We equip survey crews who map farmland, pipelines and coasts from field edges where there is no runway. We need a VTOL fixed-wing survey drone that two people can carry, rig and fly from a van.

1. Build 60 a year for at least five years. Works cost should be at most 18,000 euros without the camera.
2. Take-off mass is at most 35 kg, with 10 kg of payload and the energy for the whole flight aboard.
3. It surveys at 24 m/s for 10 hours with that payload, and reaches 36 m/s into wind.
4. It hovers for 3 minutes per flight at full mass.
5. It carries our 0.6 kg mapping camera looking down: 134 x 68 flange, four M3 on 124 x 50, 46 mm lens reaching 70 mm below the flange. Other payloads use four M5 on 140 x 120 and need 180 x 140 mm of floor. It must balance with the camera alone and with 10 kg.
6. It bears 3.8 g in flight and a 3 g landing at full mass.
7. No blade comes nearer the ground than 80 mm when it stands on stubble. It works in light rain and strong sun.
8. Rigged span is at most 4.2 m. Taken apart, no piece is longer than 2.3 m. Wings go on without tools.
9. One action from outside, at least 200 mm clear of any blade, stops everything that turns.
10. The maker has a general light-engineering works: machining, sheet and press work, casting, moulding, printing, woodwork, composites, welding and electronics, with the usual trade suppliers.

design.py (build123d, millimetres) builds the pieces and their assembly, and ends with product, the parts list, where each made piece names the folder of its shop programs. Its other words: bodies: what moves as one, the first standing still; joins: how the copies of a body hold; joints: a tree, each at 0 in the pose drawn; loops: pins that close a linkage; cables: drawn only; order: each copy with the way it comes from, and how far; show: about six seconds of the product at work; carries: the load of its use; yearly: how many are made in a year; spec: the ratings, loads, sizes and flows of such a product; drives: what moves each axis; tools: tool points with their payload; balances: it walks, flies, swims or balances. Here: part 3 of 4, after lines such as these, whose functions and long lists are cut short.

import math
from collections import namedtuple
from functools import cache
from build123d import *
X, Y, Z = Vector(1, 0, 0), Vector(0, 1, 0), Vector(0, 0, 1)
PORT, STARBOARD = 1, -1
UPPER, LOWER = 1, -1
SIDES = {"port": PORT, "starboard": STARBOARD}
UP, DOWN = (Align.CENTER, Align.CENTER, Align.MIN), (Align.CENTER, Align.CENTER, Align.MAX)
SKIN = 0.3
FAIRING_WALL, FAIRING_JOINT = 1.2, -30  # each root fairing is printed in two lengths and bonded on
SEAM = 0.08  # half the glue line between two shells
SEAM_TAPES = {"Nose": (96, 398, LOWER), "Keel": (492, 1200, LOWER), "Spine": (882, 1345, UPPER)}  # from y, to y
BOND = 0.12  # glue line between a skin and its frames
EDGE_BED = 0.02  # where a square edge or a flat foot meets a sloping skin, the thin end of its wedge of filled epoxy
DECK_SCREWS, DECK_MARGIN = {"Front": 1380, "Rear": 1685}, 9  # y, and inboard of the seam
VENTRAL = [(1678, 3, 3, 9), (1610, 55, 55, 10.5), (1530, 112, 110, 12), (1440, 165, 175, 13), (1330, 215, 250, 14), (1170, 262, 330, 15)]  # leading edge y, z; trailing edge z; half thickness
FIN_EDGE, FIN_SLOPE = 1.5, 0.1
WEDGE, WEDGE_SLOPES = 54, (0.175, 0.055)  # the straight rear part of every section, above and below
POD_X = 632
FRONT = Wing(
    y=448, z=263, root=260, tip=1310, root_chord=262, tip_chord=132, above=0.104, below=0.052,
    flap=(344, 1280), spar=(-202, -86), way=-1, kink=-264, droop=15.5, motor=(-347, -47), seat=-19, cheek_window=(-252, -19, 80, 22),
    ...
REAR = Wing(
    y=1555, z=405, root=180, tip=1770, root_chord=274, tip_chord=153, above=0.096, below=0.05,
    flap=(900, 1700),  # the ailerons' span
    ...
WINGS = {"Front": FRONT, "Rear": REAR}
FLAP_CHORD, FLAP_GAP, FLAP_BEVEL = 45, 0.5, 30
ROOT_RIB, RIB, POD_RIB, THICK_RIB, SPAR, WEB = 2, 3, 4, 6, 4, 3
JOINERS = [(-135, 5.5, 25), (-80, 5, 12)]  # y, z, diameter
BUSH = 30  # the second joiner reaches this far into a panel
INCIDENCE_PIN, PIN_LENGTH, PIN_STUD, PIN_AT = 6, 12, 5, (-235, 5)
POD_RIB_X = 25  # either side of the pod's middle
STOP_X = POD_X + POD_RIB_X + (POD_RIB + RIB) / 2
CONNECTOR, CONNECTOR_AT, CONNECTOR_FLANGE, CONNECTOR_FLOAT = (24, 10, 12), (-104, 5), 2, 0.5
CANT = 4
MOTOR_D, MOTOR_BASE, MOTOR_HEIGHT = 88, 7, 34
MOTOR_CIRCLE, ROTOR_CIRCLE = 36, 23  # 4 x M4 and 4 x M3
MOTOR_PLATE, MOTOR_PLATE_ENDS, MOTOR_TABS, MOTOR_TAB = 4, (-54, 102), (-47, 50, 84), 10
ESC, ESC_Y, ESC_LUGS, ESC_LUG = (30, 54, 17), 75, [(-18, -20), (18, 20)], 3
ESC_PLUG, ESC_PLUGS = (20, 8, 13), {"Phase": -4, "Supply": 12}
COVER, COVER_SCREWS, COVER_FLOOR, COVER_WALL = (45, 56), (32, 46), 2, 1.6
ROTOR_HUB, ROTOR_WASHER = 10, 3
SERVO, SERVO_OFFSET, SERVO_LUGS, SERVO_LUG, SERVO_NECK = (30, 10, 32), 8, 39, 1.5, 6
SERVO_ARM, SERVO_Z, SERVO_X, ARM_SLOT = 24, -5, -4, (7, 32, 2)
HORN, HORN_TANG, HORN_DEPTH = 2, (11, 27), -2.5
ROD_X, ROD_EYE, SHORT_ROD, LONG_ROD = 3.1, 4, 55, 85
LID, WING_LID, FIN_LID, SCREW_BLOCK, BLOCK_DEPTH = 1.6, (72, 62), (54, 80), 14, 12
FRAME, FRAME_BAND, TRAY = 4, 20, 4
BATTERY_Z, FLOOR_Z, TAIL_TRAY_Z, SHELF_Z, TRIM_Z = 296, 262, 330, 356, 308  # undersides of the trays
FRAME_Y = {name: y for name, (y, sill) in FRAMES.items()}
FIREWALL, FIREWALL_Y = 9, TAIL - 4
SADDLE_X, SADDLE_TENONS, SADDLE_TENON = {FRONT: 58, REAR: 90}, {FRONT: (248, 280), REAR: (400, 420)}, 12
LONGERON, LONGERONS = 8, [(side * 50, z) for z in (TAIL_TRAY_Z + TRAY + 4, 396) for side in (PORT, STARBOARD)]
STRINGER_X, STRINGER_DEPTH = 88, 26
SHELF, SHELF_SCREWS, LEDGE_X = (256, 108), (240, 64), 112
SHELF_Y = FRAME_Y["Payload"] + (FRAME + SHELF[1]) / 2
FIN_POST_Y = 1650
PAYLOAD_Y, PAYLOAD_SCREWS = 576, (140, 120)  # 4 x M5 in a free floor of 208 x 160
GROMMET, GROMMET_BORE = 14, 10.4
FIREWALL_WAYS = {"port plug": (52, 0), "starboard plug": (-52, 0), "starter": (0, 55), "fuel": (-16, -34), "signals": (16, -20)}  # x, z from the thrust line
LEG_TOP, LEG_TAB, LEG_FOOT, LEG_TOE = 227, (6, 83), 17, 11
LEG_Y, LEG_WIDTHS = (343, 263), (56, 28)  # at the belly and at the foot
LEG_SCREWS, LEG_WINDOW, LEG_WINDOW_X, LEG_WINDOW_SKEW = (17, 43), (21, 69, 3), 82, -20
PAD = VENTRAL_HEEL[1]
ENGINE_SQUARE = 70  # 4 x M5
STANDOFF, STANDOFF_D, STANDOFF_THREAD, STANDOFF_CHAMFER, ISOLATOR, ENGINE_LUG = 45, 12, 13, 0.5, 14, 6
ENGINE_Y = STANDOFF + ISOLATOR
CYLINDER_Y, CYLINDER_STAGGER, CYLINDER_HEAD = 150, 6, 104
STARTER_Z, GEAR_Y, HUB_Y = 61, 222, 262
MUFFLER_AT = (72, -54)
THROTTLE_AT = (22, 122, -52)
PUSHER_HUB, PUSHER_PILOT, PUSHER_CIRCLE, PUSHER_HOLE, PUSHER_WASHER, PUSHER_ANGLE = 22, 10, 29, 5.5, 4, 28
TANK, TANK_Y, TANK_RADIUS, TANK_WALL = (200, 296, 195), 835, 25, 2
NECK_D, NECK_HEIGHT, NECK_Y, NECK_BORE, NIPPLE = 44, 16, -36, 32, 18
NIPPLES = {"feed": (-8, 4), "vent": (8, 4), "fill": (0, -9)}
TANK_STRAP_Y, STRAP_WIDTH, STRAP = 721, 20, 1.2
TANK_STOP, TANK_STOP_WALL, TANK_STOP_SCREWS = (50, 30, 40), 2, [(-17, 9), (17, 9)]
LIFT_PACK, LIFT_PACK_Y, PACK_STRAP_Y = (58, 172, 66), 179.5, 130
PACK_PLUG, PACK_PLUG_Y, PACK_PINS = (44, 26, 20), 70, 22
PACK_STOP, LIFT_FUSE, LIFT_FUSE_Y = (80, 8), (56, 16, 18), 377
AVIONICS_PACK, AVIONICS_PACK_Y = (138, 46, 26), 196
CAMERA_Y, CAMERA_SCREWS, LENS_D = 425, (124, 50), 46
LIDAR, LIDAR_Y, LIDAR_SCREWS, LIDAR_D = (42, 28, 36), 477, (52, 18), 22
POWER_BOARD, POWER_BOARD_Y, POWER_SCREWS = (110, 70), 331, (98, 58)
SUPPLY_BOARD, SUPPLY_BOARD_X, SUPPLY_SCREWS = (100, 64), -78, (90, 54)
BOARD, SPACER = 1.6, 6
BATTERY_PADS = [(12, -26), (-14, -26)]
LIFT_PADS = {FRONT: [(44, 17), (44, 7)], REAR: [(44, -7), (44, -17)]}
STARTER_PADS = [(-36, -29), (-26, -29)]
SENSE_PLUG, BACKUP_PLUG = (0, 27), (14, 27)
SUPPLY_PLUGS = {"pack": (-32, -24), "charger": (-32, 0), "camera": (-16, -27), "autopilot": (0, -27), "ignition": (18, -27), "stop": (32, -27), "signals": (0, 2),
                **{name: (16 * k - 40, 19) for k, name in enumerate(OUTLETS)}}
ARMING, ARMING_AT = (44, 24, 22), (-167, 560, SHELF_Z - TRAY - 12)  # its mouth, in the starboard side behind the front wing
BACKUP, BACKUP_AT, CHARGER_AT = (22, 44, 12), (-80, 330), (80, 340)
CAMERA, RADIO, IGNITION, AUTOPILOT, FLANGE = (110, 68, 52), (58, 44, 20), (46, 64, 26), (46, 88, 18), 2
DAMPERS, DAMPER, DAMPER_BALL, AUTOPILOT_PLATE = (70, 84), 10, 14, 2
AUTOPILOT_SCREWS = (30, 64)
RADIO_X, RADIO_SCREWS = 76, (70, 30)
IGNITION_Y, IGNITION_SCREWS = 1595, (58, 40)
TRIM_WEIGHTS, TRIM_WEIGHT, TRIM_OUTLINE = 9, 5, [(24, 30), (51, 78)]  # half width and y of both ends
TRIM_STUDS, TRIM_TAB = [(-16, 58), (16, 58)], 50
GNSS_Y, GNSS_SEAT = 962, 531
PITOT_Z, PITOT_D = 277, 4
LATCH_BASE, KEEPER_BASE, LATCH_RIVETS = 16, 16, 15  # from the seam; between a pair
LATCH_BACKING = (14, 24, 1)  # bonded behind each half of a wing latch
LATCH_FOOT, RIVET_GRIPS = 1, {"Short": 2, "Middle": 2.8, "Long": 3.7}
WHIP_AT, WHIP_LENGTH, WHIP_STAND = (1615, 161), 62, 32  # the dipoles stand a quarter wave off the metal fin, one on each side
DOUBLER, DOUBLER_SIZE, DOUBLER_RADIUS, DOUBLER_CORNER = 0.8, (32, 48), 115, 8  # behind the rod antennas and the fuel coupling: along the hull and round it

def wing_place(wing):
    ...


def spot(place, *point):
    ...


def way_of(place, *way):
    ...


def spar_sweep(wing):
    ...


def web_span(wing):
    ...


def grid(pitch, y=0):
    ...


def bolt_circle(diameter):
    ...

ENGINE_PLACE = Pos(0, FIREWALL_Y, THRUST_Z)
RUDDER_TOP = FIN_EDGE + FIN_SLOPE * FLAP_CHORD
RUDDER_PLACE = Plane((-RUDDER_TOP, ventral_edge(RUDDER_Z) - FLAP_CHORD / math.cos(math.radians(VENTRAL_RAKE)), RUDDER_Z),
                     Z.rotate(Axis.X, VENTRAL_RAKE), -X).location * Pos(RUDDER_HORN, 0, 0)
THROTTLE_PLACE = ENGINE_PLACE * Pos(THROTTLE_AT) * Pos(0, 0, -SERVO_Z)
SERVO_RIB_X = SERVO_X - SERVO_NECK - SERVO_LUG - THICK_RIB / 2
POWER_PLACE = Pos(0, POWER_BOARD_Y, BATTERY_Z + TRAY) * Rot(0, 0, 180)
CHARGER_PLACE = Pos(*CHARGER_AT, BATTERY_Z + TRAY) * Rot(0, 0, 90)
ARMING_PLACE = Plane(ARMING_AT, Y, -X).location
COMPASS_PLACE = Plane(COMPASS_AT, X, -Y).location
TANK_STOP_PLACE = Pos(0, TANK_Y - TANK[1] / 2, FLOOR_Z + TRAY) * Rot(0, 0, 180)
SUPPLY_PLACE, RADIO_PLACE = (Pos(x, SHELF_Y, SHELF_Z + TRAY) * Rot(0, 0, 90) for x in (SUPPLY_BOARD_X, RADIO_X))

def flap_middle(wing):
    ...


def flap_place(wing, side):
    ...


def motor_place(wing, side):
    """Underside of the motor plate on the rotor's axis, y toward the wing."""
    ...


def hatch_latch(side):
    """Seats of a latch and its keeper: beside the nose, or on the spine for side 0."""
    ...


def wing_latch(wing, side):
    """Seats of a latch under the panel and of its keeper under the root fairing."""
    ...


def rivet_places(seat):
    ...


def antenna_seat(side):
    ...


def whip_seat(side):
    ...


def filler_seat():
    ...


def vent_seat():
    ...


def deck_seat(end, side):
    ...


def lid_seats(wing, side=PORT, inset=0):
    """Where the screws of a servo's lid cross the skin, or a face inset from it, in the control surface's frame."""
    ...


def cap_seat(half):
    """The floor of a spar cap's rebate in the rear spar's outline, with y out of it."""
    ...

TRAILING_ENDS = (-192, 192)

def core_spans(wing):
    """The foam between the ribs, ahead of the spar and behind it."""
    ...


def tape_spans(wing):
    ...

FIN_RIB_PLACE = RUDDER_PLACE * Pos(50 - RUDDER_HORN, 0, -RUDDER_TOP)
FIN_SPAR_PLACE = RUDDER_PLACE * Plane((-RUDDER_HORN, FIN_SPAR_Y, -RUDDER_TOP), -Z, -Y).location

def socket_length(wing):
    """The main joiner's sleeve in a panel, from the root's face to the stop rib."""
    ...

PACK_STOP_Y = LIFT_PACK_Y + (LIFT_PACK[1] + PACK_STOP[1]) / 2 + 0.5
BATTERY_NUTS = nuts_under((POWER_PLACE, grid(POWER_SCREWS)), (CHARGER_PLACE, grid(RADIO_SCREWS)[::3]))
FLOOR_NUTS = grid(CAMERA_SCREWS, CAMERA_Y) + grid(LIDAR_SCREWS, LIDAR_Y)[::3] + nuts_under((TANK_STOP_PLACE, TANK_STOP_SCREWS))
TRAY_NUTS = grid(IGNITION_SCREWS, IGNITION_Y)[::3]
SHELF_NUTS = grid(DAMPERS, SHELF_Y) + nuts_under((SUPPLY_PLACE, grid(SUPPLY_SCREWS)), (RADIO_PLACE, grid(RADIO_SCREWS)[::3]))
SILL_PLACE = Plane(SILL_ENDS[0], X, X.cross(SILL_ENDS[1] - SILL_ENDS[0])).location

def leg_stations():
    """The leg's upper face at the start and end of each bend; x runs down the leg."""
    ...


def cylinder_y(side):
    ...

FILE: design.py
def make_engine():
    """Crankcase with its mount, two finned cylinders and the carburettor."""
    with BuildPart() as engine:
        with BuildSketch():
            Polygon((0, ENGINE_Y), (27, ENGINE_Y), (27, 100), (33, 108), (33, 186), (20, 204), (18, GEAR_Y - 0.1), (8, GEAR_Y - 0.1), (8, 180), (0, 180), align=None)
        revolve(axis=Axis.Y)
        with BuildSketch(Plane.XZ.offset(-ENGINE_Y)):
            for angle in (45, -45):
                SlotCenterToCenter(ENGINE_SQUARE * math.sqrt(2), 17, rotation=angle)
            with GridLocations(ENGINE_SQUARE, ENGINE_SQUARE, 2, 2):
                Circle(2.75, mode=Mode.SUBTRACT)
        extrude(amount=-ENGINE_LUG)
        for side in SIDES.values():
            bore = Plane((0, cylinder_y(side), 0), Y, X * side)
            with Locations(bore):
                Cylinder(22, CYLINDER_HEAD - 8, align=UP)
                Cylinder(9, CYLINDER_HEAD, align=UP)
            with BuildSketch(*(bore.offset(x) for x in range(44, CYLINDER_HEAD - 10, 6))):
                RectangleRounded(64, 58, 12)
            extrude(amount=2)
            with BuildSketch(bore.offset(CYLINDER_HEAD - 11)):
                with GridLocations(0, 8, 1, 6):
                    Rectangle(52, 2)
            extrude(amount=10)
            with Locations((side * MUFFLER_AT[0], CYLINDER_Y, -15)):
                Box(22, 30, 30)
        with Locations((0, THROTTLE_AT[1], THROTTLE_AT[2] + 3)):
            Box(2 * (THROTTLE_AT[0] + SERVO_X), 34, 40)
        with Locations((0, THROTTLE_AT[1], THROTTLE_AT[2] - 17)):
            Cone(15, 11, 12, align=DOWN)
            Cylinder(8, 12, align=DOWN, mode=Mode.SUBTRACT)
        with Locations(Plane((THROTTLE_AT[0] + SERVO_X, *THROTTLE_AT[1:]), Y, X)):
            Hole(2.5, 33)
    return engine.part


def make_crankshaft():
    """Its outer end: starter gear, propeller hub and 10 mm pilot, along z."""
    with BuildPart() as crank:
        with BuildSketch(Plane.XZ):
            pilot, end = PUSHER_PILOT / 2 - 0.05, HUB_Y + PUSHER_HUB + PUSHER_WASHER
            Polygon((0, 181), (7.96, 181), (7.96, GEAR_Y), (16, GEAR_Y), (16, HUB_Y - 16), (22, HUB_Y - 12), (22, HUB_Y), (pilot, HUB_Y), (pilot, end), (0, end), align=None)
        revolve(axis=Axis.Z)
        with BuildSketch(Plane.XY.offset(GEAR_Y + 1)):
            Circle(46)
            with PolarLocations(46, 60):
                Rectangle(5, 2.2)
            with PolarLocations(31, 6):
                Circle(9, mode=Mode.SUBTRACT)
        extrude(amount=6)
        with Locations([(x, y, HUB_Y) for x, y in bolt_circle(PUSHER_CIRCLE)]):
            Cylinder(2.5, 12, align=DOWN, mode=Mode.SUBTRACT)
    return crank.part


def make_starter():
    with BuildPart() as starter:
        with Locations(Plane((0, 108, STARTER_Z), X, Y)):
            Cylinder(21, 62, align=UP)
        chamfer(starter.edges().filter_by(GeomType.CIRCLE), 2)
    return starter.part


def make_starter_drive():
    """The starter's end cap, cradle, reduction gear and pinion housing."""
    with BuildPart() as drive:
        with BuildSketch(Plane.XZ.offset(-170)):
            Polygon((-30, 33), (30, 33), (15, STARTER_Z + 15), (-15, STARTER_Z + 15), align=None)
        extrude(amount=-8)
        with Locations(Plane((0, 178, STARTER_Z), X, Y)):
            Cylinder(18, 34, align=UP)
            Cylinder(11, GEAR_Y + 8 - 178, align=UP)
        with Locations(Plane((0, 108, STARTER_Z), X, -Y)):
            Cone(20, 15, 26, align=UP)
        with Locations((0, 136, 33)):
            Box(22, 72, 6, align=UP)
        with Locations((0, 104, 33)):
            Box(22, 8, 16, align=UP)
    return drive.part


def make_muffler():
    with BuildPart() as muffler:
        with Locations(Plane((0, CYLINDER_Y + 22, 0), X, -Y)):
            Cylinder(23, 116, align=UP)
        fillet(muffler.edges().filter_by(GeomType.CIRCLE), 9)
        with Locations((0, CYLINDER_Y, 0)):
            Box(22, 24, -MUFFLER_AT[1] - 30, align=UP)
        with Locations((0, 84, 0)):
            Cylinder(8, 55, align=DOWN)
            Cylinder(7, 55, align=DOWN, mode=Mode.SUBTRACT)
    return muffler.part


def make_plug_cap():
    with BuildPart() as cap:
        Cylinder(8, 30, align=UP)
        fillet(cap.edges().sort_by(Axis.Z)[-1], 4)
        with Locations(Plane((0, 0, 21), Y, X)):
            Cylinder(5.5, 22, align=UP)
    return cap.part


def bobbin(diameter, height, thread, stud):
    """A rubber mount with a stud below and a tapped hole above."""
    with BuildPart() as mount:
        Cylinder(diameter / 2, height, align=UP)
        Cylinder(thread / 2, stud, align=DOWN)
        with Locations((0, 0, height)):
            Hole(thread / 2, height / 2)
    return mount.part


def make_isolator():
    return bobbin(18, ISOLATOR, 5, 9)


def make_damper():
    """A soft silicone ball between a stud and a tapped insert."""
    # its hollow is not drawn
    with BuildPart() as damper:
        add(bobbin(10, DAMPER, 3, 6))
        with Locations((0, 0, DAMPER / 2)):
            Torus(DAMPER_BALL / 2 - 2.5, 2.5)
    return damper.part


def case(size, radius=3):
    with BuildPart() as box:
        Box(*size, align=UP)
        fillet(box.edges().filter_by(Axis.Y), radius)
    return box.part

def flanged_case(size, screws):
    with BuildPart() as unit:
        with BuildSketch():
            RectangleRounded(screws[0] + 10, max(size[1], screws[1] + 10), 3)
            with Locations(grid(screws)):
                Circle(1.7, mode=Mode.SUBTRACT)
        extrude(amount=FLANGE)
        with BuildSketch():
            RectangleRounded(*size[:2], 4)
        extrude(amount=size[2])
    return unit.part


def make_camera():
    with BuildPart() as camera:
        add(flanged_case(CAMERA, CAMERA_SCREWS))
        Cylinder(LENS_D / 2, 70, align=DOWN)
        with Locations((0, 0, -70)):
            Cone(LENS_D / 2 - 3, 14, 4, align=UP, mode=Mode.SUBTRACT)
    return camera.part


def make_height_sensor():
    with BuildPart() as sensor:
        add(flanged_case(LIDAR, LIDAR_SCREWS))
        Cylinder(LIDAR_D / 2, 69, align=DOWN)
    return sensor.part


def make_autopilot():
    with BuildPart() as autopilot:
        with BuildSketch():
            RectangleRounded(*AUTOPILOT[:2], 5)
        extrude(amount=AUTOPILOT[2])
        with BuildSketch():
            RectangleRounded(38, 38, 4)
        extrude(amount=AUTOPILOT[2] + 16)
        with Locations(grid(AUTOPILOT_SCREWS)):
            Cylinder(1.5, 6, align=UP, mode=Mode.SUBTRACT)
    return autopilot.part


def make_strap(radius, *loads):
    """Round the tray and the loads that are stacked on it."""
    height = sum(load[2] for load in loads)
    with BuildPart() as strap:
        with BuildSketch(Plane.XZ):
            for grow, mode in ((STRAP, Mode.ADD), (0, Mode.SUBTRACT)):
                half = [(loads[0][0] / 2 + grow, -TRAY - grow), *((load[0] / 2 + grow, height - load[2]) for load in loads[1:]), (loads[-1][0] / 2 + grow, height + grow)]
                loop = Face(Wire.make_polygon([*half, *((-x, z) for x, z in half[::-1])]))
                add(loop.fillet_2d(radius + grow, loop.vertices().group_by(Axis.Y)[-1]), mode=mode)
        extrude(amount=STRAP_WIDTH / 2, both=True)
    return strap.part


def make_filler_cap():
    """A rubber stopper whose bead catches under the neck's rim, with its feed, vent and filling nipples. It stays in."""
    with BuildPart() as cap:
        Cylinder(NECK_D / 2 + 2, 8, align=UP)
        with PolarLocations(NECK_D / 2 + 4, 12):
            Hole(3.5)
        Cylinder(NECK_BORE / 2 + 0.25, 12, align=DOWN)
        with Locations((0, 0, -TANK_WALL - 0.8)):
            Cone(NECK_BORE / 2 + 0.25, NECK_BORE / 2 + 1.2, 5, align=DOWN)
        with Locations(NIPPLES["feed"]):
            Cylinder(2, NIPPLE, align=DOWN)
        with Locations(*NIPPLES.values()):
            Cylinder(2, NIPPLE, align=UP)
            Hole(1.25)
    return cap.part


def skin_fitting(head, height, shank):
    """A head on the skin, a shank through it, and a hose nipple inside."""
    with BuildPart() as fitting:
        Cylinder(head / 2, height, align=UP)
        chamfer(fitting.edges().sort_by(Axis.Z)[-1], 1)
        Cylinder(shank / 2, 7, align=DOWN)
        Cylinder(2, NIPPLE, align=DOWN)
        Hole(1.25)
    return fitting.part


def make_grommet():
    with BuildPart() as grommet:
        Cylinder(GROMMET / 2, FIREWALL, align=DOWN)
        with Locations((0, 0, 0), (0, 0, -FIREWALL - 1.5)):
            Cylinder(GROMMET / 2 + 0.6, 1.5, align=UP)
        Hole(GROMMET_BORE / 2)
    return grommet.part


def make_fuel_pickup():
    with BuildPart() as pickup:
        Cylinder(7, 24, rotation=(90, 0, 0))
        chamfer(pickup.edges().filter_by(GeomType.CIRCLE), 2)
    return pickup.part


def make_gnss_antenna():
    with BuildPart() as antenna:
        Cone(14.5, 13.5, 60, align=UP)
        fillet(antenna.edges().sort_by(Axis.Z)[-1], 2)
        Cylinder(3, 17, align=DOWN)
    return antenna.part


def make_antenna_socket():
    with BuildPart() as socket:
        with BuildSketch():
            RegularPolygon(5.5, 6)
        extrude(amount=4)
        Cylinder(4, 46, align=UP)
        with Locations((0, 0, 16)):
            Cylinder(5, 22, align=UP)
        Cylinder(3, 8, align=DOWN)
    return socket.part


def make_rod_antenna():
    with BuildPart() as antenna:
        with BuildSketch(Plane.XZ):
            Polygon((0, 46), (4, 46), (4, 38), (5.5, 38), (6, 168), (7, 168), (7, 180), (5, 183), (0, 183), align=None)
        revolve(axis=Axis.Z)
    return antenna.part


def make_whip_antenna():
    with BuildPart() as antenna:
        Cone(6, 2, 3, align=UP)
        Cylinder(1.8, WHIP_STAND, align=UP)
        with Locations((0, 0, WHIP_STAND)):
            Cylinder(3, WHIP_LENGTH, rotation=(0, 90, 0))
    return antenna.part


def make_pitot():
    with BuildPart() as pitot:
        with BuildSketch(Plane.XZ):
            Circle(PITOT_D / 2)
            Circle(0.8, mode=Mode.SUBTRACT)
        extrude(amount=-FRAME_Y["Nose"] - 12)
    return pitot.part


def latch_foot():
    with BuildPart() as foot:
        with BuildSketch():
            RectangleRounded(9, LATCH_RIVETS + 6, 3)
            with GridLocations(0, LATCH_RIVETS, 1, 2):
                Circle(1.1, mode=Mode.SUBTRACT)
        extrude(amount=LATCH_FOOT)
    return foot.part


def make_latch():
    """Base and lever of a toggle latch, shut past centre, with the safety catch that hooks over the lever's end; x points to the keeper."""
    with BuildPart() as latch:
        add(latch_foot())
        with BuildSketch(Plane.XZ):
            Polygon((-4, 0), (4, 0), (9, 3), (9, 7), (-6, 7), (-14, 3.5), (-14, 2), (-4, 2), align=None)
        extrude(amount=4, both=True)
        with BuildSketch(Plane.XZ):
            Polygon((-11, 3), (-10, 3), (-10, 6), (-8, 7.5), (-11, 7.5), align=None)
        extrude(amount=1.5, both=True)
    return latch.part


def make_latch_loop():
    """From the keeper's hook at the origin back to the lever."""
    with BuildPart() as loop:
        Cylinder(0.7, 11.4, rotation=(90, 0, 0))
        with Locations((-15, -4.75, 0), (-15, 4.75, 0)):
            Cylinder(0.65, 30, rotation=(0, 90, 0))
    return loop.part


def make_keeper():
    with BuildPart() as keeper:
        add(latch_foot())
        with BuildSketch(Plane.XZ):
            Polygon((-4, 0), (0, 0), (0, 5.5), (3, 5.5), (3, 7), (-2, 7), align=None)
        extrude(amount=3, both=True)
    return keeper.part


def make_rivet(grip):
    with BuildPart() as rivet:
        Cylinder(1, grip, align=DOWN)
        Cone(1.75, 0.6, 1.2, align=UP)
        with Locations((0, 0, -grip)):
            Cone(0.6, 1.75, 1.2, align=DOWN)
    return rivet.part


def make_cap_screw(d, length):
    head, key = {3: (5.5, 2.5), 4: (7, 3), 5: (8.5, 4)}[d]
    with BuildPart() as screw:
        Cylinder(head / 2, d, align=UP)
        Cylinder(d / 2, length, align=DOWN)
        with BuildSketch(Plane.XY.offset(d)):
            RegularPolygon(key / 2, 6, major_radius=False)
        extrude(amount=-d / 2, mode=Mode.SUBTRACT)
    return screw.part


def make_hex_bolt(d, length):
    with BuildPart() as bolt:
        with BuildSketch():
            RegularPolygon(0.8 * d, 6, major_radius=False)
        extrude(amount=0.7 * d)
        Cylinder(d / 2, length, align=DOWN)
    return bolt.part


def make_tapping_screw(length):
    with BuildPart() as screw:
        Cylinder(2.1, 1.8, align=UP)
        fillet(screw.edges().sort_by(Axis.Z)[-1], 0.7)
        Cylinder(1.1, length, align=DOWN)
        with BuildSketch(Plane.XY.offset(1.8)):
            Rectangle(2.2, 0.5)
            Rectangle(0.5, 2.2)
        extrude(amount=-1, mode=Mode.SUBTRACT)
    return screw.part


def make_nut(d, flats, height):
    with BuildPart() as nut:
        with BuildSketch():
            RegularPolygon(flats / 2, 6, major_radius=False)
            Circle(d / 2, mode=Mode.SUBTRACT)
        extrude(amount=height)
    return nut.part


def make_ring(outside, inside, height):
    with BuildPart() as ring:
        Cylinder(outside / 2, height, align=UP)
        Hole(inside / 2)
    return ring.part


def make_t_nut(d, barrel):
    # its four prongs are not drawn
    with BuildPart() as nut:
        Cylinder(barrel / 2, TRAY - 0.2, align=UP)
        Cylinder(d + 2.5, 1, align=DOWN)
        Hole(d / 2)
    return nut.part


# ======== Where every copy sits, what joins it, and the order in which it goes in

PLACES, JOINS, ORDER = {}, [], []
BODIES, JOINTS, LOOPS, DRIVES = {"airframe": []}, [], [], []
TURNING = {}  # sense of each lift rotor


def fit(steps, piece, place, way=None, travel=30, **joins):
    """Places a copy. way is where it comes from, in its own frame; without one it goes in with the copy before it."""
    place = place.location if isinstance(place, Plane) else place
    PLACES.setdefault(piece, []).append(place)
    copy = f"{piece}-{len(PLACES[piece])}"
    if isinstance(way, list):
        steps.append({"put": [copy], "path": [way_of(place, *move) for move in way]})
    elif way is not None:
        steps.append({"put": [copy], "from": way_of(place, *way), "travel": travel})
    elif steps:
        steps[-1]["put"].append(copy)
    else:
        steps.append({"put": [copy]})
    JOINS.extend([copy, other, kind] for kind, others in joins.items() for other in others)
    return copy


def fit_group(name, steps, way, travel, into=ORDER):
    into.extend([{"group": name, "steps": steps}, {"put": ["@" + name], "from": way, "travel": travel}])


def fit_each(steps, piece, place, points, way=Z, travel=30, **joins):
    return [fit(steps, piece, place * Pos(*point), None if k else way, travel, **joins) for k, point in enumerate(points)]


def lock(screws, threads):
    JOINS.extend([screw, thread, "glue"] for screw, thread in zip(screws, threads))


def fit_strap(piece, y, z, *held):
    ORDER.append({"put": [], "in_place": "wound"})
    fit(ORDER, piece, Pos(0, y, z + TRAY), tie=held)  # drawn tight and shut by hook and loop


def hinge(name, on, copies, at, axis, **words):
    BODIES[name] = copies
    JOINTS.append({"name": name, "type": "hinge", "on": on, "moves": name, "at": at, "axis": axis, **words})


def fit_servo(steps, frame, side, rod, way=None):
    """Screws a servo to its posts or its rib; side is the way its shaft points along the hinge."""
    shaft = (side * SERVO_X, -rod, SERVO_Z)
    seat = frame * Plane(shaft, Y, X * side).location
    servo = fit(steps, "Servo", seat, way or Y * side, 40)
    arm = fit(steps, "Servo arm", frame * Plane(shaft, -Z, X * side).location)
    fit_each(steps, "Tapping screw", seat, [(SERVO_OFFSET + k * SERVO_LUGS / 2, 0, -SERVO_NECK) for k in (-1, 1)], travel=15)
    return servo, arm


def fit_link(steps, name, frame, side, rod, servo, moving, at, travel, **words):
    """The pushrod from a servo's arm to a horn or lever, with the joints of that four-bar linkage."""
    eye, axis = (side * ROD_X, 0, SERVO_Z - SERVO_ARM), way_of(frame, *X)
    pushrod = fit(steps, "Short pushrod" if rod == SHORT_ROD else "Long pushrod", frame * Pos(eye), -Z)
    head = frame * Plane(eye, Y, X * side).offset(ROD_EYE / 2 + 0.1).location
    arm_pin = fit(steps, "Screw M3x8", head * Pos(-rod, 0, 0), Z, 10, glue=servo[1:])
    if name == "throttle":
        moving.append(fit(steps, "Screw M3x8", head, Z, 10, glue=moving[:1]))  # a high-temperature grade
    else:
        moving.append(fit(steps, "Screw M3x12", head, Z, 14))
        moving.append(fit(steps, "Lock nut", frame * Plane((-side * HORN / 2, *eye[1:]), Y, X * -side).location, Z, 8))
    hinge(name, "airframe", moving, spot(frame, *at), axis, range=[-travel, travel], **words)
    hinge(name + " servo", "airframe", [servo[1], arm_pin], spot(frame, side * SERVO_X, -rod, SERVO_Z), axis)
    hinge(name + " pushrod", name + " servo", [pushrod], spot(frame, eye[0], -rod, eye[2]), axis)
    LOOPS.append({"between": [name + " pushrod", name], "at": spot(frame, *eye), "axis": axis})
    DRIVES.append({"joint": name, "by": list(servo), "rated": 1.5, "peak": 2, "speed": 400})


def fit_surface(steps, name, piece, frame, side, rod, servo, skin, slope, travel):
    """Tapes a control surface to its skin and links it to its servo."""
    level = frame * Rot(-math.degrees(math.atan(slope)), 0, 0)
    tape = fit(steps, piece + " tape", level * Pos(0, 0, SEAM), Z, glue=[skin])
    surface = fit(steps, piece, level, Y, 70, glue=[tape])
    horn = fit(steps, "Horn", frame, (-Z - Y * slope).normalized(), glue=[surface])
    fit_link(steps, name, frame, side, rod, servo, [surface, horn], (0, 0, 0), travel, flexes=tape)


def fit_riveted(steps, piece, seat, *skins, wall=None, bed=BOND):
    """Where the wall is given, the rivets also pass a backing plate behind it."""
    if wall:
        fit(steps, "Latch backing", seat.offset(-wall - 2 * BOND - LATCH_BACKING[2]), -Z, 8, glue=skins)
    copy = fit(steps, piece, seat.offset(bed), Z, glue=skins)
    for k, place in enumerate(rivet_places(seat.offset(bed + LATCH_FOOT))):
        fit(steps, {None: "Short", SKIN: "Middle", FAIRING_WALL: "Long"}[wall] + " rivet", place, None if k else Z, 10)
    return copy


def shut_latch(seats, latch, keeper):
    hook, pivot = spot(seats[1].location, 0.75, 0, 4.75 + BOND), spot(seats[0].location, 2, 0, 4.5)
    along = (hook - pivot).normalized()
    fit(ORDER, "Latch loop", Plane(hook, along, along.cross(seats[1].y_dir)), Z, clamp=[keeper, latch])  # the lever draws it past centre; only the shut state is drawn
    ORDER[-1] = {"put": ORDER[-1]["put"], "path": [seats[1].x_dir * 3.5, seats[1].z_dir * 20]}


def fit_board(piece, place, screws):
    fit_each(ORDER, "Spacer", place, grid(screws))
    fit(ORDER, piece, place * Pos(0, 0, SPACER), Z, 260)
    fit_each(ORDER, "Screw M3x12", place * Pos(0, 0, SPACER + BOARD), grid(screws))


def fit_unit(piece, place, screws):
    fit(ORDER, piece, place, Z, 320)
    fit_each(ORDER, "Screw M3x8", place * Pos(0, 0, FLANGE), screws)


def fit_blocks(steps, frame, wing, side, skin):
    for k, seat in enumerate(lid_seats(wing, side, SKIN + BOND)):
        fit(steps, "Screw block", frame * seat, None if k else -Z, glue=[skin])


def fit_lid(steps, piece, frame, wing, side):
    """Mounts a servo on its lid, and screws the lid over the well. Gives the servo."""
    aside = []
    fit(aside, piece, frame)
    servo = fit_servo(aside, frame, *((side, SHORT_ROD) if wing else (-1, LONG_ROD)))
    fit_group(piece.lower(), aside, way_of(frame, *-Z), 40, steps)
    for seat in lid_seats(wing, side, -LID):
        fit(steps, "Lid screw", frame * seat, Z, 16)
    return servo


def fit_frame(steps, name, way, travel, *others):
    return fit(steps, name + " frame", Pos(0, FRAME_Y[name], 0), way, travel, glue=others)


def fit_saddles(steps, name, way, *others):
    return [fit(steps, name + " saddle", Pos(side * SADDLE_X[WINGS[name]], 0, 0), way, glue=others) for side in SIDES.values()]


def fit_tray(steps, piece, z, nuts, way=None, **joins):
    tray = fit(steps, piece, Pos(0, 0, z), way, **joins)
    fit_each(steps, "Pronged nut", Pos(0, 0, z), nuts, -Z, press=[tray])
    return tray


def build_skeleton():
    """Frames and trays from the nose to the tank, bonded in a jig. Gives what the shells are bonded to."""
    floor = fit_tray(ORDER, "Floor", FLOOR_Z, FLOOR_NUTS)
    fit_each(ORDER, "Large pronged nut", Pos(0, 0, FLOOR_Z), grid(PAYLOAD_SCREWS, PAYLOAD_Y), -Z, press=[floor])
    tank, middle, payload = fit_frame(ORDER, "Tank", Y, 340, floor), fit_frame(ORDER, "Middle", Y, 30, floor), fit_frame(ORDER, "Payload", -Y, 30, floor)
    fit_each(ORDER, "Stringer", Pos(0, 0, FLOOR_Z), [(side * STRINGER_X, 0) for side in SIDES.values()], -Z, 80, glue=[floor, tank, payload])
    for side in SIDES.values():
        ledge = fit(ORDER, "Ledge", Pos(0, 0, SHELF_Z - TRAY / 2) * Rot(0, 90 - 90 * side, 0), X, glue=[payload])
        fit_each(ORDER, "Pronged nut", Pos(0, 0, SHELF_Z - TRAY), grid(SHELF_SCREWS, SHELF_Y)[side > 0::2], -Z, press=[ledge])
    plate = fit(ORDER, "Leg plate", Pos(0, 0, LEG_TOP), -Y, glue=[payload])
    wing = fit_frame(ORDER, "Front wing", -Y, 30, plate, *fit_saddles(ORDER, "Front", -Y, plate, payload))
    steps = []
    tray = fit_tray(steps, "Battery tray", BATTERY_Z, BATTERY_NUTS, glue=[payload, wing])
    fit(steps, "Pack stop", Pos(0, PACK_STOP_Y, BATTERY_Z + TRAY), Z, glue=[tray])
    fit_group("battery tray", steps, Z, 150)
    nose, steps = fit_frame(ORDER, "Nose", -Y, 100, tray), []
    trim = fit_frame(steps, "Trim", None, 0, tray)
    shelf = fit(steps, "Trim shelf", Pos(0, 0, TRIM_Z), -Y, glue=[trim])
    nuts = fit_each(steps, "Large pronged nut", Pos(0, 0, TRIM_Z), TRIM_STUDS, -Z, press=[shelf])
    lock(fit_each(steps, "Trim stud", Pos(0, 0, TRIM_Z - 1) * Rot(0, 180, 0), TRIM_STUDS[::-1], travel=70), nuts)
    fit_group("trim frame", steps, -Y, 30)
    return [tank, middle, payload, wing, nose, trim, shelf, fit(ORDER, "Hatch lip", Location(), Z, 220)]


def build_tail(steps):
    """The rear wing's frames and the firewall, tied by longerons and the tail strut. Gives its frames and the throttle's servo."""
    wing = fit_frame(steps, "Rear wing", None, 0)
    tail = fit_frame(steps, "Tail", Y, 30, *fit_saddles(steps, "Rear", Y, wing))
    longerons = [fit(steps, "Longeron", Pos(x, FRAME_Y["Rear wing"] - FRAME / 2, z) * Rot(0, 0, 90), X, 120, glue=[wing, tail]) for x, z in LONGERONS]
    tray = fit_tray(steps, "Tail tray", TAIL_TRAY_Z, TRAY_NUTS, -Z, glue=[tail, *longerons[:2]])
    aside = []
    strut = fit(aside, "Tail strut", Location(), glue=[tray, tail])
    spar = fit(aside, "Fin spar", FIN_SPAR_PLACE, [X * 15, Y * -100, X * 100], glue=[strut])  # one arm goes through the strut's window
    fit_group("tail strut", aside, Y, 250, steps)
    aside = []
    firewall = fit(aside, "Firewall", Pos(0, FIREWALL_Y, 0), glue=[*longerons, strut])
    fit(aside, "Throttle rib", THROTTLE_PLACE * Pos(SERVO_RIB_X, 0, 0), Y, glue=[firewall])
    throttle = fit_servo(aside, THROTTLE_PLACE, 1, LONG_ROD, Z)
    fit_each(aside, "Crush sleeve", AFT * Pos(0, 0, -FIREWALL), ENGINE_BOLTS, glue=[firewall])
    standoffs = fit_each(aside, "Standoff", AFT, ENGINE_BOLTS)
    inside = AFT * Pos(0, 0, -FIREWALL) * Rot(180, 0, 0)
    fit_each(aside, "Large washer", inside, ENGINE_BOLTS)
    lock(fit_each(aside, "Screw M5x20", inside * Pos(0, 0, 1), [(x, -y) for x, y in ENGINE_BOLTS]), standoffs)
    for name, (x, z) in FIREWALL_WAYS.items():
        if name == "starter":
            fit(aside, "Starter plug", ENGINE_PLACE * Pos(x, 19, z - 5), Y, glue=[firewall])
        elif name.endswith("plug"):
            for turn in (0, 180):
                fit(aside, "Lead bung", AFT * Pos(x, -z) * Rot(0, 0, turn), Z, glue=[firewall])  # in silicone, which peels
        else:
            fit(aside, "Grommet", AFT * Pos(x, -z), Z, glue=[firewall])
    fit_group("firewall", aside, Y, 60, steps)
    return [wing, tail, spar, firewall], throttle


AFT = ENGINE_PLACE * Rot(-90, 0, 0)  # z along the crankshaft
ENGINE_BOLTS = grid((ENGINE_SQUARE, ENGINE_SQUARE))


def fit_shell(word, *others):
    """One half of the fuselage with all that is bonded or screwed into it. Gives the shell, and after it the tapes on its seam."""
    side, steps, tapes = SIDES[word], [], []
    seat, behind = antenna_seat(side).offset(SEAM).location, Pos(0, 0, -SKIN - BOND - DOUBLER - 0.25) * Rot(180, 0, 0)
    shell = fit(steps, "Fuselage shell " + word, Location(), glue=others)
    fit(steps, "Antenna doubler", antenna_seat(side).offset(-SKIN - BOND), -Z, glue=[shell])
    socket = fit(steps, "Antenna socket", seat, Z)
    fit(steps, "Rod antenna", seat, press=[socket])  # the sheath on its ferrule, as sold
    fit(steps, "Antenna nut", seat * behind, Z, 80)
    fit(steps, "Receiver antenna", whip_seat(side).offset(BOND), Z, glue=[shell])
    fit(steps, "Sill", SILL_PLACE * Rot(0, 90 - 90 * side, 0), -X, 200, glue=[shell])
    for end in DECK_SCREWS:
        fit(steps, f"{end} deck lug {word}", deck_seat(end, side), -Z, glue=[shell])
    if side == PORT:
        fit_blocks(steps, RUDDER_PLACE, None, PORT, shell)
    else:
        filler = filler_seat().offset(SEAM).location
        fit(steps, "Coupling doubler", filler_seat().offset(-SKIN - BOND), -Z, glue=[shell])
        fit(steps, "Fuel coupling", filler, Z)
        fit(steps, "Coupling nut", filler * behind, Z, 80)
        fit(steps, "Vent outlet", vent_seat().offset(SEAM), Z, glue=[shell])
        tapes = [fit(steps, name + " tape", Location(), X, glue=[shell]) for name in (*SEAM_TAPES, "Ventral")]
    fit_group(word + " shell", steps, X * side, 300)
    return [shell, *tapes]


def close_fuselage(frames):
    starboard, *tapes = fit_shell("starboard", *frames, "Ledge-2")
    shells, steps = {STARBOARD: starboard}, []
    tail_frames, throttle = build_tail(steps)
    JOINS.extend([frame, starboard, "glue"] for frame in tail_frames)
    fit_group("tail frames", steps, X, 300)
    rib = fit(ORDER, "Fin rib", FIN_RIB_PLACE, -Z, 200, glue=[starboard])
    post = fit(ORDER, "Rudder post", RUDDER_PLACE * Pos(0, FLAP_CHORD, -RUDDER_TOP), -Z, 200, glue=[starboard, "Tail strut-1"])
    shells[PORT] = fit_shell("port", *frames, *tail_frames, *tapes, "Ledge-1", rib, post, starboard)[0]
    both = list(shells.values())
    servo = fit_lid(ORDER, "Rudder servo lid", RUDDER_PLACE, None, PORT)
    fit_surface(ORDER, "rudder", "Rudder", RUDDER_PLACE, -1, LONG_ROD, servo, shells[STARBOARD], FIN_SLOPE, 25)
    fit(ORDER, "Tail pad", Pos(0, VENTRAL[0][0] + 43, 0), -Z, glue=both)
    for word, side in SIDES.items():
        leg, foot = fit(ORDER, "Leg " + word, Location(), X * side, 120), leg_stations()[3].position
        fit(ORDER, "Foot pad", Pos(side * foot.X, foot.Y, PAD) * Rot(0, 0, 90 - 90 * side), -Z, glue=[leg])
        screws = [(side * x, LEG_Y[0]) for x in LEG_SCREWS]
        fit_each(ORDER, "Washer", Pos(0, 0, LEG_TOP + THICK_RIB), screws, travel=200)
        fit_each(ORDER, "Screw M5x12", Pos(0, 0, LEG_TOP + THICK_RIB + 1), screws, travel=200, glue=[leg])
    base = fit(ORDER, "Antenna base", Pos(0, GNSS_Y, GNSS_SEAT), Z, glue=both)
    fit(ORDER, "Satellite antenna", Pos(0, GNSS_Y, GNSS_SEAT), Z, glue=[base])
    fit(ORDER, "Pitot probe", Pos(0, 0, PITOT_Z), -Y, 200, glue=["Nose frame-1"])
    return shells, throttle


def close_tail():
    fit_unit("Ignition unit", Pos(0, IGNITION_Y, TAIL_TRAY_Z + TRAY), grid(IGNITION_SCREWS)[::3])
    steps = []
    post = fit(steps, "Fin post", Pos(0, FIN_POST_Y, 0))
    fin = fit(steps, "Fin shell starboard", Location(), -X, 100, glue=[post])
    tape = fit(steps, "Dorsal tape", Location(), X, glue=[fin])
    fit(steps, "Fin shell port", Location(), X, 100, glue=[post, fin, tape])
    fit_group("tail deck", steps, Z, 160)
    for end in DECK_SCREWS:
        for side in SIDES.values():
            fit(ORDER, "Tapping screw", deck_seat(end, side), Z)


def mount_engine(throttle):
    isolators = fit_each(ORDER, "Isolator", AFT * Pos(0, 0, STANDOFF), ENGINE_BOLTS)
    engine = fit(ORDER, "Engine", ENGINE_PLACE, Y, 150)
    hub = AFT * Rot(0, 0, PUSHER_ANGLE - 90)
    turning = [fit(ORDER, "Crankshaft", hub)]
    lever_copy = fit(ORDER, "Throttle lever", THROTTLE_PLACE * Plane((SERVO_X, 0, SERVO_Z), -Z, X).location)
    fit(ORDER, "Starter", ENGINE_PLACE)
    fit(ORDER, "Starter drive", ENGINE_PLACE)
    for side in SIDES.values():
        fit(ORDER, "Muffler", ENGINE_PLACE * Pos(side * MUFFLER_AT[0], 0, MUFFLER_AT[1]))
        fit(ORDER, "Plug cap", ENGINE_PLACE * Plane((side * CYLINDER_HEAD, cylinder_y(side), 0), -Y, X * side).location)
    lock(fit_each(ORDER, "Screw M5x12", AFT * Pos(0, 0, ENGINE_Y + ENGINE_LUG), ENGINE_BOLTS, travel=16), isolators)
    fit_link(ORDER, "throttle", THROTTLE_PLACE, 1, LONG_ROD, throttle, [lever_copy], (SERVO_X, 0, SERVO_Z), 37.5)
    turning.append(fit(ORDER, "Pusher propeller", hub * Pos(0, 0, HUB_Y + PUSHER_HUB / 2) * Rot(180, 0, 0), -Z, 50))
    turning.append(fit(ORDER, "Pusher washer", hub * Pos(0, 0, HUB_Y + PUSHER_HUB), Z))
    turning += fit_each(ORDER, "Screw M5x35", hub * Pos(0, 0, HUB_Y + PUSHER_HUB + PUSHER_WASHER), bolt_circle(PUSHER_CIRCLE), travel=45, glue=turning[:1])
    hinge("pusher", "airframe", turning, spot(AFT, 0, 0, 200), -Y)
    DRIVES.append({"joint": "pusher", "by": [engine, turning[0]], "rated": 5, "peak": 6, "speed": 48000})


def fill_bays():
    deck, steps = FLOOR_Z + TRAY, []
    fit(ORDER, "Compass", COMPASS_PLACE, [Z * 170, Y * 100], glue=["Middle frame-1"])
    tank = fit(steps, "Tank", Pos(0, TANK_Y, deck))
    fit(steps, "Fuel pickup", Pos(0, TANK_Y, deck + TANK_WALL + 7), [(0, NECK_Y, 0), (0, 0, 300)], rests=[tank])  # on its hose, free to follow the fuel
    fit(steps, "Filler cap", Pos(0, TANK_Y + NECK_Y, deck + TANK[2] + NECK_HEIGHT), Z, 80, press=[tank])
    ORDER.extend([{"group": "tank", "steps": steps}, {"put": ["@tank"], "path": [Y * -290, Z * 300]}])
    fit_strap("Tank strap", TANK_STRAP_Y, FLOOR_Z, tank, "Floor-1")
    fit_unit("Tank stop", TANK_STOP_PLACE, TANK_STOP_SCREWS)
    fit_unit("Height sensor", Pos(0, LIDAR_Y, deck), grid(LIDAR_SCREWS)[::3])
    fit_unit("Camera", Pos(0, CAMERA_Y, deck), grid(CAMERA_SCREWS))
    fit(ORDER, "Arming socket", ARMING_PLACE, Z, 60, glue=["Ledge-2"])
    fit(ORDER, "Arming plug", ARMING_PLACE)


def fill_nose():
    deck, tray = BATTERY_Z + TRAY, "Battery tray-1"
    fit_board("Power board", POWER_PLACE, POWER_SCREWS)
    fit_unit("Starter controller", CHARGER_PLACE, grid(RADIO_SCREWS)[::3])
    fit(ORDER, "Backup regulator", Pos(*BACKUP_AT, deck), Z, 200, glue=[tray])
    fit(ORDER, "Lift fuse", Pos(0, LIFT_FUSE_Y, deck), Z, 200, glue=[tray])
    seats = [Pos(side * LIFT_PACK[0] / 2, LIFT_PACK_Y, deck) for side in SIDES.values()]
    packs = [fit(ORDER, "Lift pack", seat, [(0, 0, 8), (0, 20, 0), (0, 0, 200)]) for seat in seats]
    fit_strap("Pack strap", PACK_STRAP_Y, BATTERY_Z, *packs, tray)
    fit_strap("Avionics strap", AVIONICS_PACK_Y, BATTERY_Z, fit(ORDER, "Avionics pack", Pos(0, AVIONICS_PACK_Y, deck + LIFT_PACK[2]), Z, 200), tray)
    for seat, pack in zip(seats, packs):
        fit(ORDER, "Pack plug", seat * Pos(0, PACK_PLUG_Y, LIFT_PACK[2]), Z, 150, press=[pack])  # held by its sprung contacts
    stack = [Pos(0, 0, TRIM_Z + THICK_RIB + k * TRIM_WEIGHT) for k in range(TRIM_WEIGHTS + 1)]
    for place in stack[:-1]:
        fit(ORDER, "Trim weight", place, Z, 100)
    fit_each(ORDER, "Washer", stack[-1], TRIM_STUDS, travel=60)
    fit_each(ORDER, "Trim nut", stack[-1] * Pos(0, 0, 1), TRIM_STUDS, travel=60)


def fit_avionics():
    steps = []
    fit_tray(steps, "Shelf", SHELF_Z, SHELF_NUTS)
    fit_group("shelf", steps, Z, 200)
    top, steps = Pos(0, SHELF_Y, SHELF_Z + TRAY), []
    fit_each(ORDER, "Screw M3x8", top, grid(SHELF_SCREWS))
    fit_each(ORDER, "Damper", top, grid(DAMPERS))
    mount = top * Pos(0, 0, DAMPER)
    fit(steps, "Autopilot plate", mount)
    fit(steps, "Autopilot", mount * Pos(0, 0, AUTOPILOT_PLATE), Z)
    fit_each(steps, "Screw M3x6", mount * Rot(180, 0, 0), grid(AUTOPILOT_SCREWS))
    fit_group("autopilot", steps, Z, 200)
    fit_each(ORDER, "Screw M3x6", mount * Pos(0, 0, AUTOPILOT_PLATE), grid(DAMPERS))
    fit_board("Supply board", SUPPLY_PLACE, SUPPLY_SCREWS)
    fit_unit("Radio", RADIO_PLACE, grid(RADIO_SCREWS)[::3])


def connector_place(wing, side, facing):
    return wing_place(wing) * Plane((side * wing.root, *CONNECTOR_AT), Y, X * side * facing).location

def build_panel(name, word):
    """One wing panel with its pod, motor and control surface. Gives its steps, its latch and its motor."""
    wing, side, steps = WINGS[name], SIDES[word], []
    place, mount, out = wing_place(wing), motor_place(wing, side), X * side
    sweep = math.degrees(spar_sweep(wing))

    def rib(piece, x, way, *others):
        return fit(steps, f"{name} {piece}", place * Pos(side * x, 0, 0), way, 60, glue=others)

    inner = rib("inner pod rib", POD_X - POD_RIB_X, None)
    plate = fit(steps, "Motor plate", mount, out * -wing.way, glue=[inner])
    cover = place * Pos(side * POD_X, wing.motor[0], wing.seat)
    seat = fit(steps, "Cover seat", cover, out, glue=[inner])
    outer = rib("outer pod rib", POD_X + POD_RIB_X, out.rotate(Axis.Y, side * CANT), plate, seat)
    swept = place * Pos(side * wing.root, wing.spar[0], 0) * Rot(0, 0, 90 - side * (90 - sweep))
    spar = fit(steps, name + " spar", swept, Z, 60, glue=[inner, outer])
    caps = [fit(steps, "Spar cap", swept * Plane.XZ.location * cap_seat(half), Y, glue=[spar]) for half in (LOWER, UPPER) if wing is REAR]
    root, (main, second) = wing.root + 2 * SEAM, (place * Pos(0, y, z) for y, z, d in JOINERS)
    # Socket and bush are bonded with the waxed joiners and the incidence pin in place, which lines them up
    socket = fit(steps, name + " joiner socket", main * Pos(out * (root + socket_length(wing) / 2)), -out, 80, glue=[inner, outer])
    stop = rib("stop rib", STOP_X, Z, outer)
    cores = [fit(steps, f"{name} {part} core {word}", place, *((-out, 450) if part == "inner" else (Z, 60)), glue=[spar]) for part in core_spans(wing)]
    aside = []
    ribs = [fit(aside, name + " root rib", place * Pos(out * (root + ROOT_RIB / 2)), glue=[spar, socket, cores[0]]), rib("tip rib", wing.tip - 2 * SEAM - RIB / 2, out.rotate(Axis.Z, side * sweep), spar)]
    fit(aside, "Root plug", connector_place(wing, side, -1), -Z, glue=ribs[:1])
    fit(aside, "Joiner bush", second * Pos(out * (root + BUSH / 2)), out, glue=ribs[:1])
    fit_group(f"{word} {name.lower()} root rib", aside, -out, 60, steps)
    structure = [spar, inner, outer, *ribs, *cores, rib("web", sum(web_span(wing)) / 2, Z, ribs[1], stop),
                 *(fit(steps, f"{name} {part} tape {word}", place, -Y) for part in tape_spans(wing))]
    if wing is REAR:
        structure.append(rib("trailing strip", root - TRAILING_ENDS[0], Y, cores[0]))
    aside = []
    lower = fit(aside, f"{name} lower skin {word}", place, glue=structure + caps[:1])
    latch = fit_riveted(aside, "Latch", wing_latch(wing, side)[0], lower, wall=SKIN)
    fit_blocks(aside, flap_place(wing, side), wing, side, lower)
    tapes = [fit(aside, f"{name} pod tape {flank}", place * Pos(out * POD_X), Z, glue=[lower]) for flank in SIDES]
    fit_group(f"{word} {name.lower()} lower skin", aside, way_of(place, *-Z), 120, steps)
    upper = fit(steps, f"{name} upper skin {word}", place, Z, 120, glue=[*structure, *caps[1:], *tapes, lower])
    rib("tip " + word, wing.tip, out, spar, ribs[1])
    servo = fit_lid(steps, f"{name} servo lid {word}", flap_place(wing, side), wing, side)
    surface = "Elevator" if wing is FRONT else "Aileron"
    fit_surface(steps, f"{word} {surface.lower()}", surface, flap_place(wing, side), side, SHORT_ROD, servo, upper, WEDGE_SLOPES[0], 20)
    motor = [fit(steps, "Motor stator", mount, -Z, 60), fit(steps, "Motor bell", rotor_place(wing, side))]
    fit_each(steps, "Screw M4x10", mount * Pos(0, 0, MOTOR_PLATE), bolt_circle(MOTOR_CIRCLE), travel=80, glue=motor[:1])
    hanging = mount * Pos(0, ESC_Y, 0) * Rot(0, 180, 0)
    aside = []
    controller = fit(aside, "Motor controller", hanging)
    # Both plugs come down through the plate's window on their leads, and hold by their sprung contacts
    fit_each(aside, "Controller plug", mount, [(0, ESC_Y + y) for y in ESC_PLUGS.values()], press=[controller])
    fit_group(f"{word} {name.lower()} controller", aside, way_of(place, *-Z), 50, steps)
    fit_each(steps, "Screw M3x6", hanging * Pos(0, 0, ESC_LUG), ESC_LUGS, glue=[plate])
    fit(steps, name + " pod cover", cover, Z)
    fit_each(steps, "Tapping screw", cover * Pos(0, 0, COVER_FLOOR), grid(COVER_SCREWS))
    return steps, latch, motor


PARKED = {(FRONT, PORT): -75.5, (FRONT, STARBOARD): -87, (REAR, PORT): 169, (REAR, STARBOARD): -48}


def rotor_place(wing, side):
    return motor_place(wing, side) * Rot(0, 0, PARKED[wing, side])


def rig_wing(name, shells):
    wing = WINGS[name]
    place = wing_place(wing)
    lines = {size: place * Pos(0, y, z) for size, (y, z, d) in zip(("main", "second"), JOINERS)}
    sleeves = [fit(ORDER, f"{name} {size} sleeve", line, X, 600, glue=[f"{name} saddle-{k}" for k in (1, 2)]) for size, line in lines.items()]
    keepers = {}
    for word, side in SIDES.items():
        aside = []
        stub = fit(aside, f"{name} fairing {word}", Location(), glue=[shells[side]])
        keepers[side] = fit_riveted(aside, "Latch keeper", wing_latch(wing, side)[1], stub, wall=FAIRING_WALL)
        fit_group(f"{word} {name.lower()} fairing", aside, X * side, 200)
        tail = fit(ORDER, f"{name} fairing tail {word}", Location(), X * side, 120, glue=[shells[side], stub])
        aside, pin = [], place * Plane((side * (wing.root - SEAM), *PIN_AT), Y, X * side).location
        rib = fit(aside, name + " stub rib", place * Pos(side * (wing.root - SEAM - ROOT_RIB / 2), 0, 0), glue=[stub, tail, *sleeves])
        fit(aside, "Root socket", connector_place(wing, side, 1), -Z, glue=[rib])
        fit(aside, "Pin nut", pin * Pos(0, 0, -ROOT_RIB) * Rot(180, 0, 0), Z, glue=[fit(aside, "Incidence pin", pin, Z)])
        fit_group(f"{word} {name.lower()} stub rib", aside, X * side, 40)
    fit(ORDER, "Main joiner", lines["main"], X, 1000)
    fit(ORDER, name + " second joiner", lines["second"], X, 600, glue=sleeves[1:])  # its sleeve keeps the carbon off the aluminium ribs
    for word, side in SIDES.items():
        steps, latch, motor = build_panel(name, word)
        fit_group(f"{word} {name.lower()} panel", steps, X * side, STOP_X - wing.root + 30)
        shut_latch(wing_latch(wing, side), latch, keepers[side])
        joint, hub = f"{word} {name.lower()} rotor", rotor_place(wing, side) * Pos(0, 0, -MOTOR_HEIGHT - ROTOR_HUB / 2)
        TURNING[joint], under = side * wing.way, hub * Pos(0, 0, -ROTOR_HUB / 2) * Rot(180, 0, 0)
        turning = [motor[1], fit(ORDER, "Lift rotor " + ("anticlockwise" if TURNING[joint] > 0 else "clockwise"), hub, -Z), fit(ORDER, "Rotor washer", under, Z),
                   *fit_each(ORDER, "Screw M3x18", under * Pos(0, 0, ROTOR_WASHER), bolt_circle(ROTOR_CIRCLE), glue=motor[1:])]
        hinge(joint, "airframe", turning, spot(hub, 0, 0, 20), way_of(hub, *Z))
        DRIVES.append({"joint": joint, "by": motor, "rated": 3.5, "peak": 6, "speed": 27000})


def fit_hatch(shells):
    steps, sides = [], (PORT, STARBOARD, 0)
    latches = [fit_riveted(ORDER, "Latch", hatch_latch(side)[0], *([shells[side]] if side else shells.values()), bed=EDGE_BED) for side in sides]
    fit(ORDER, "Hatch seal", Location(), Z, 200, glue=["Hatch lip-1"])
    hatch = fit(steps, "Hatch", Location())
    fit(steps, "Hatch hem", Location(), -Z, 200, glue=[hatch])
    keepers = [fit_riveted(steps, "Latch keeper", hatch_latch(side)[1], hatch) for side in sides]
    fit_group("hatch", steps, Z, 250)
    for side, latch, keeper in zip(sides, latches, keepers):
        shut_latch(hatch_latch(side), latch, keeper)


SHELLS, THROTTLE_SERVO = close_fuselage(build_skeleton())
close_tail()
fill_bays()
fill_nose()
fit_avionics()
mount_engine(THROTTLE_SERVO)
rig_wing("Front", SHELLS)
rig_wing("Rear", SHELLS)
fit_hatch(SHELLS)


# ======== Leads and hoses

RED, BLACK, SIGNAL, HOSE = "red silicone", "black silicone", "grey plastic", "yellow plastic"


def lead(d, finish, *corners, place=Location()):
    """A run through its corners, each bent as widely as there is room for."""
    points = [spot(place, *corner) for corner in corners]
    through = [(points[0], points[1] - points[0])]
    for a, b, c in zip(points, points[1:], points[2:]):
        room = min((b - a).length * (0.95 if a is points[0] else 0.49), (c - b).length * (0.95 if c is points[-1] else 0.49))
        back = min(max(5 * d * math.tan(math.radians((b - a).get_angle(c - b)) / 2), 6), room)
        through += [(b - (b - a).normalized() * back, b - a), (b + (c - b).normalized() * back, c - b)]
    through.append((points[-1], points[-1] - points[-2]))
    return {"d": d, "finish": finish, "through": [["airframe", point, way.normalized()] for point, way in through]}


PILOT_Z = SHELF_Z + TRAY + DAMPER + AUTOPILOT_PLATE + AUTOPILOT[2] / 2  # the autopilot's sockets
PILOT_FORE, PILOT_AFT = SHELF_Y - AUTOPILOT[1] / 2, SHELF_Y + AUTOPILOT[1] / 2
RADIO_Z, RADIO_AFT = SHELF_Z + TRAY + 14, SHELF_Y + RADIO[0] / 2
RADIO_LOOP = 32  # slack, so that the autopilot floats on its mounts
UNIT_Z = TAIL_TRAY_Z + TRAY + 14  # the ignition's sockets
LANE_X, LANE_PITCH, LANE_ENDS = 112, 6, (540, 1000)  # the looms run on both sides of payload and tank
MAIN_LEAD = 10  # 25 mm2 in silicone
POLES = {-1: RED, 1: BLACK}
CORES = {-1: SIGNAL, 1: BLACK}


def lane(side, column, z):
    return [(side * (LANE_X + column * LANE_PITCH), y, z) for y in LANE_ENDS]


def upright(place, x, y, height, z):
    """From a socket at a height over its unit's seat straight up to the level z."""
    socket = spot(place, x, y, height)
    return [socket, Vector(socket.X, socket.Y, z)]


def power_pad(at, z, shift=0):
    return upright(POWER_PLACE, at[0] + shift, at[1], SPACER + BOARD, z)


def supply_plug(name, z, shift=0):
    return upright(SUPPLY_PLACE, SUPPLY_PLUGS[name][0] + shift, SUPPLY_PLUGS[name][1], SPACER + BOARD, z)


def charger_socket(x, y, z):
    return upright(CHARGER_PLACE, x, y, RADIO[2], z)


def pilot_socket(x, reach):
    """On the autopilot's front face if reach is negative, else on its rear face."""
    y = PILOT_FORE if reach < 0 else PILOT_AFT
    return [(x, y, PILOT_Z), (x, y + reach, PILOT_Z)]


def behind(seat, depth, reach):
    return [spot(seat.location, 0, 0, -depth - k * reach) for k in (0, 1)]


def engine(*point):
    return spot(ENGINE_PLACE, *point)


def through_firewall(name, shift=0, lift=0):
    x, z = FIREWALL_WAYS[name]
    return [engine(x + shift, y, z + lift) for y in (-40, 30)]


def panel_leads(wing, side):
    """Plus is the forward pole of every root plug, and the same pole of every controller's plug."""
    place, (y, z), leads = wing_place(wing), CONNECTOR_AT, []
    plug, mount = side * (wing.root + CONNECTOR[2]), motor_place(wing, side)
    supply, phase = (ESC_Y + ESC_PLUGS[name] + way * ESC_PLUG[1] / 2 for name, way in (("Supply", 1), ("Phase", -1)))
    for k, d, finish in ((-1, 4, RED), (0, 2, SIGNAL), (1, 4, BLACK)):
        x, row = side * POD_X - wing.way * 7 * k, y + 7 * k
        end = [spot(place.inverse() * mount, 7 * k, supply + reach, 8) for reach in (18, 0)]
        leads.append(lead(d, finish, (plug, row, z), (x, row, z), (x, y + wing.way * 36, -18), *end, place=place))
    # The servo's lead lies folded in its pocket, so that the servo comes 70 out of the well to its plug, which is not drawn
    case_end, middle = flap_middle(wing) + SERVO_X - SERVO[2], SERVO_OFFSET - SHORT_ROD - FLAP_CHORD
    fold = [(-47, y), (-47, middle + 24), (-33, middle + 24), (-33, middle - 24), (-20, middle - 24), (-20, middle), (0, middle)]
    leads.append(lead(2, SIGNAL, (plug, y, z + 2.4), *((side * (case_end + x), row, z + 2.4) for x, row in fold), place=place))
    for x in (-5, 0, 5):
        leads.append(lead(3, BLACK, (x, phase, 10), (x, 33, 10), (x, 33, 0), place=mount))
    return leads


def root_leads(name, word):
    """From the power board and the supply board to a root socket."""
    wing, side, leads = WINGS[name], SIDES[word], []
    for k, finish in ((-1, RED), (0, SIGNAL), (1, BLACK)):
        end = spot(wing_place(wing), side * (wing.root - CONNECTOR[2]), CONNECTOR_AT[0] + 7 * k, CONNECTOR_AT[1])
        (x, y), outlet = LIFT_PADS[wing][k > 0], f"{word} {name.lower()}"
        if wing is FRONT:
            z = 328 if k else 412 + 6 * side
            way = [*(power_pad((-side * x, y), z) if k else supply_plug(outlet, z)), *([(side * 96, POWER_BOARD_Y - y, z)] if k else []),
                   (side * 116, end.Y, z), (side * 116, end.Y, end.Z)]
        else:
            z, x_aft = 320 - 3 * k if k else 395 + 3 * side, side * (26 - 7 * k)
            start = ([*power_pad((-side * x, y), z + 26), (side * LANE_X, 372, z + 12), (side * LANE_X, 410, z), lane(side, 0, z)[1]] if k
                     else [*supply_plug(outlet, z), *lane(STARBOARD, 0, z)])
            way = [*start, *([(side * 100, 1200, z + 30)] if k else []), (x_aft, 1370, 386), (x_aft, end.Y, 386), (x_aft, end.Y, end.Z)]
        leads.append(lead(4, finish, *way, end))
    return leads


def battery_leads():
    """The series link through the fuse, plus through the arming plug, minus, and each pack's data lead."""
    plug_y, top = LIFT_PACK_Y + PACK_PLUG_Y, BATTERY_Z + TRAY + LIFT_PACK[2]

    def pole(side, outer, reach):
        return [(side * (LIFT_PACK[0] + outer * PACK_PINS) / 2, plug_y + PACK_PLUG[1] / 2 + y, top + PACK_PLUG[2] / 2) for y in (0, reach)]

    def arming(z):
        return [spot(ARMING_PLACE, -ARMING[0] / 2 - reach, z, 6 - ARMING[2]) for reach in (0, 25)]

    link = LIFT_FUSE_Y - plug_y - PACK_PLUG[1] / 2
    return [
        *(lead(MAIN_LEAD, RED, *pole(side, -1, link), (side * (LIFT_PACK[0] - PACK_PINS) / 2, LIFT_FUSE_Y, BATTERY_Z + TRAY + LIFT_FUSE[2])) for side in SIDES.values()),
        lead(MAIN_LEAD, RED, *pole(STARBOARD, 1, 20), (-62, 345, 372), (-84, 385, 340), (-104, 420, 334.5), *arming(5.5)[::-1]),
        lead(MAIN_LEAD, RED, *arming(-5), (18, 450, 341), *power_pad(BATTERY_PADS[0], 341)[::-1]),
        lead(MAIN_LEAD, BLACK, *pole(PORT, 1, 22), *power_pad(BATTERY_PADS[1], 338)[::-1]),
        *(lead(3, SIGNAL, (side * LIFT_PACK[0] / 2, plug_y, top + PACK_PLUG[2]), (side * LIFT_PACK[0] / 2, plug_y, 400), *charger_socket(-6, -6 * side, 400)[::-1])
          for side in SIDES.values()),
        lead(3, SIGNAL, (60, AVIONICS_PACK_Y + AVIONICS_PACK[1] / 2, top + 14), (60, 270, top + 14), *charger_socket(-6, -16, top + 14)[::-1]),
    ]


def supply_leads():
    pack_aft, pack_z, backup_z = AVIONICS_PACK_Y + AVIONICS_PACK[1] / 2, BATTERY_Z + TRAY + LIFT_PACK[2] + 14, BATTERY_Z + TRAY + BACKUP[2]
    leads = []
    for (k, finish), pad in zip(POLES.items(), STARTER_PADS):
        leads += [
            # Avionics pack and its charging lead
            lead(3, finish, (-60 + 2.5 * k, pack_aft, pack_z), (-60 + 2.5 * k, 270, pack_z), *supply_plug("pack", 399 + 2.5 * k, 2.5 * k)[::-1]),
            lead(3, finish, *supply_plug("charger", 406 + 2.5 * k, 2.5 * k), *charger_socket(6 + 2.5 * k, 16, 406 + 2.5 * k)[::-1]),
            # Backup regulator: in from the lift rail, out to the autopilot's second input
            lead(2, finish, *power_pad(BACKUP_PLUG, 324 - 1.25 * k, 1.25 * k), (BACKUP_AT[0] + 1.25 * k, 294, 324 - 1.25 * k), (BACKUP_AT[0] + 1.25 * k, 294, backup_z - 6),
                 (BACKUP_AT[0] + 1.25 * k, BACKUP_AT[1] - BACKUP[1] / 2, backup_z - 6)),
            lead(2, finish, (BACKUP_AT[0] - 4, BACKUP_AT[1] + 1.25 * k, backup_z), (BACKUP_AT[0] - 4, BACKUP_AT[1] + 1.25 * k, 386), *pilot_socket(-11 - 1.25 * k, -16)[::-1]),
            # Camera
            lead(2, finish, *supply_plug("camera", 416, 1.25 * k), (-36 + 1.25 * k, 382, 416), (-36 + 1.25 * k, 382, 310), (-36 + 1.25 * k, CAMERA_Y - CAMERA[1] / 2, 310)),
            # Ignition: its loop through the arming plug, and its supply
            lead(2, finish, *supply_plug("stop", 384, -1.25 * k), (-124, ARMING_AT[1] - 50, 374 + 1.25 * k), (-124, ARMING_AT[1], ARMING_AT[2] + 1.25 * k),
                 spot(ARMING_PLACE, 0, -1.25 * k, -ARMING[2])),
            lead(2, finish, *supply_plug("ignition", 417 - 1.25 * k, 1.25 * k), *lane(STARBOARD, 0, 417 - 1.25 * k), (-6 + 1.25 * k, 1380, 378),
                 (-6 + 1.25 * k, IGNITION_Y - 20, 378), (-6 + 1.25 * k, IGNITION_Y - 20, TAIL_TRAY_Z + TRAY + IGNITION[2])),
            # The starter controller's supply, and its leads to the starter
            lead(3, finish, *power_pad(pad, 333 + 2 * k), *charger_socket(24, 15 - 2.5 * k, 333 + 2 * k)[::-1]),
            lead(4, finish, *charger_socket(24, -3 * k, 342), *lane(PORT, k > 0, 342), (24 + 2.5 * k, 1380, 372), (24 + 2.5 * k, 1500, 385), (24 + 2.5 * k, 1660, 410),
                 through_firewall("starter", 2.5 * k)[0], engine(2.5 * k, 0, FIREWALL_WAYS["starter"][1])),
            lead(6, BLACK, engine(3.5 * k, 38, STARTER_Z), engine(3.5 * k, 82, STARTER_Z + 4)),
        ]
    return leads
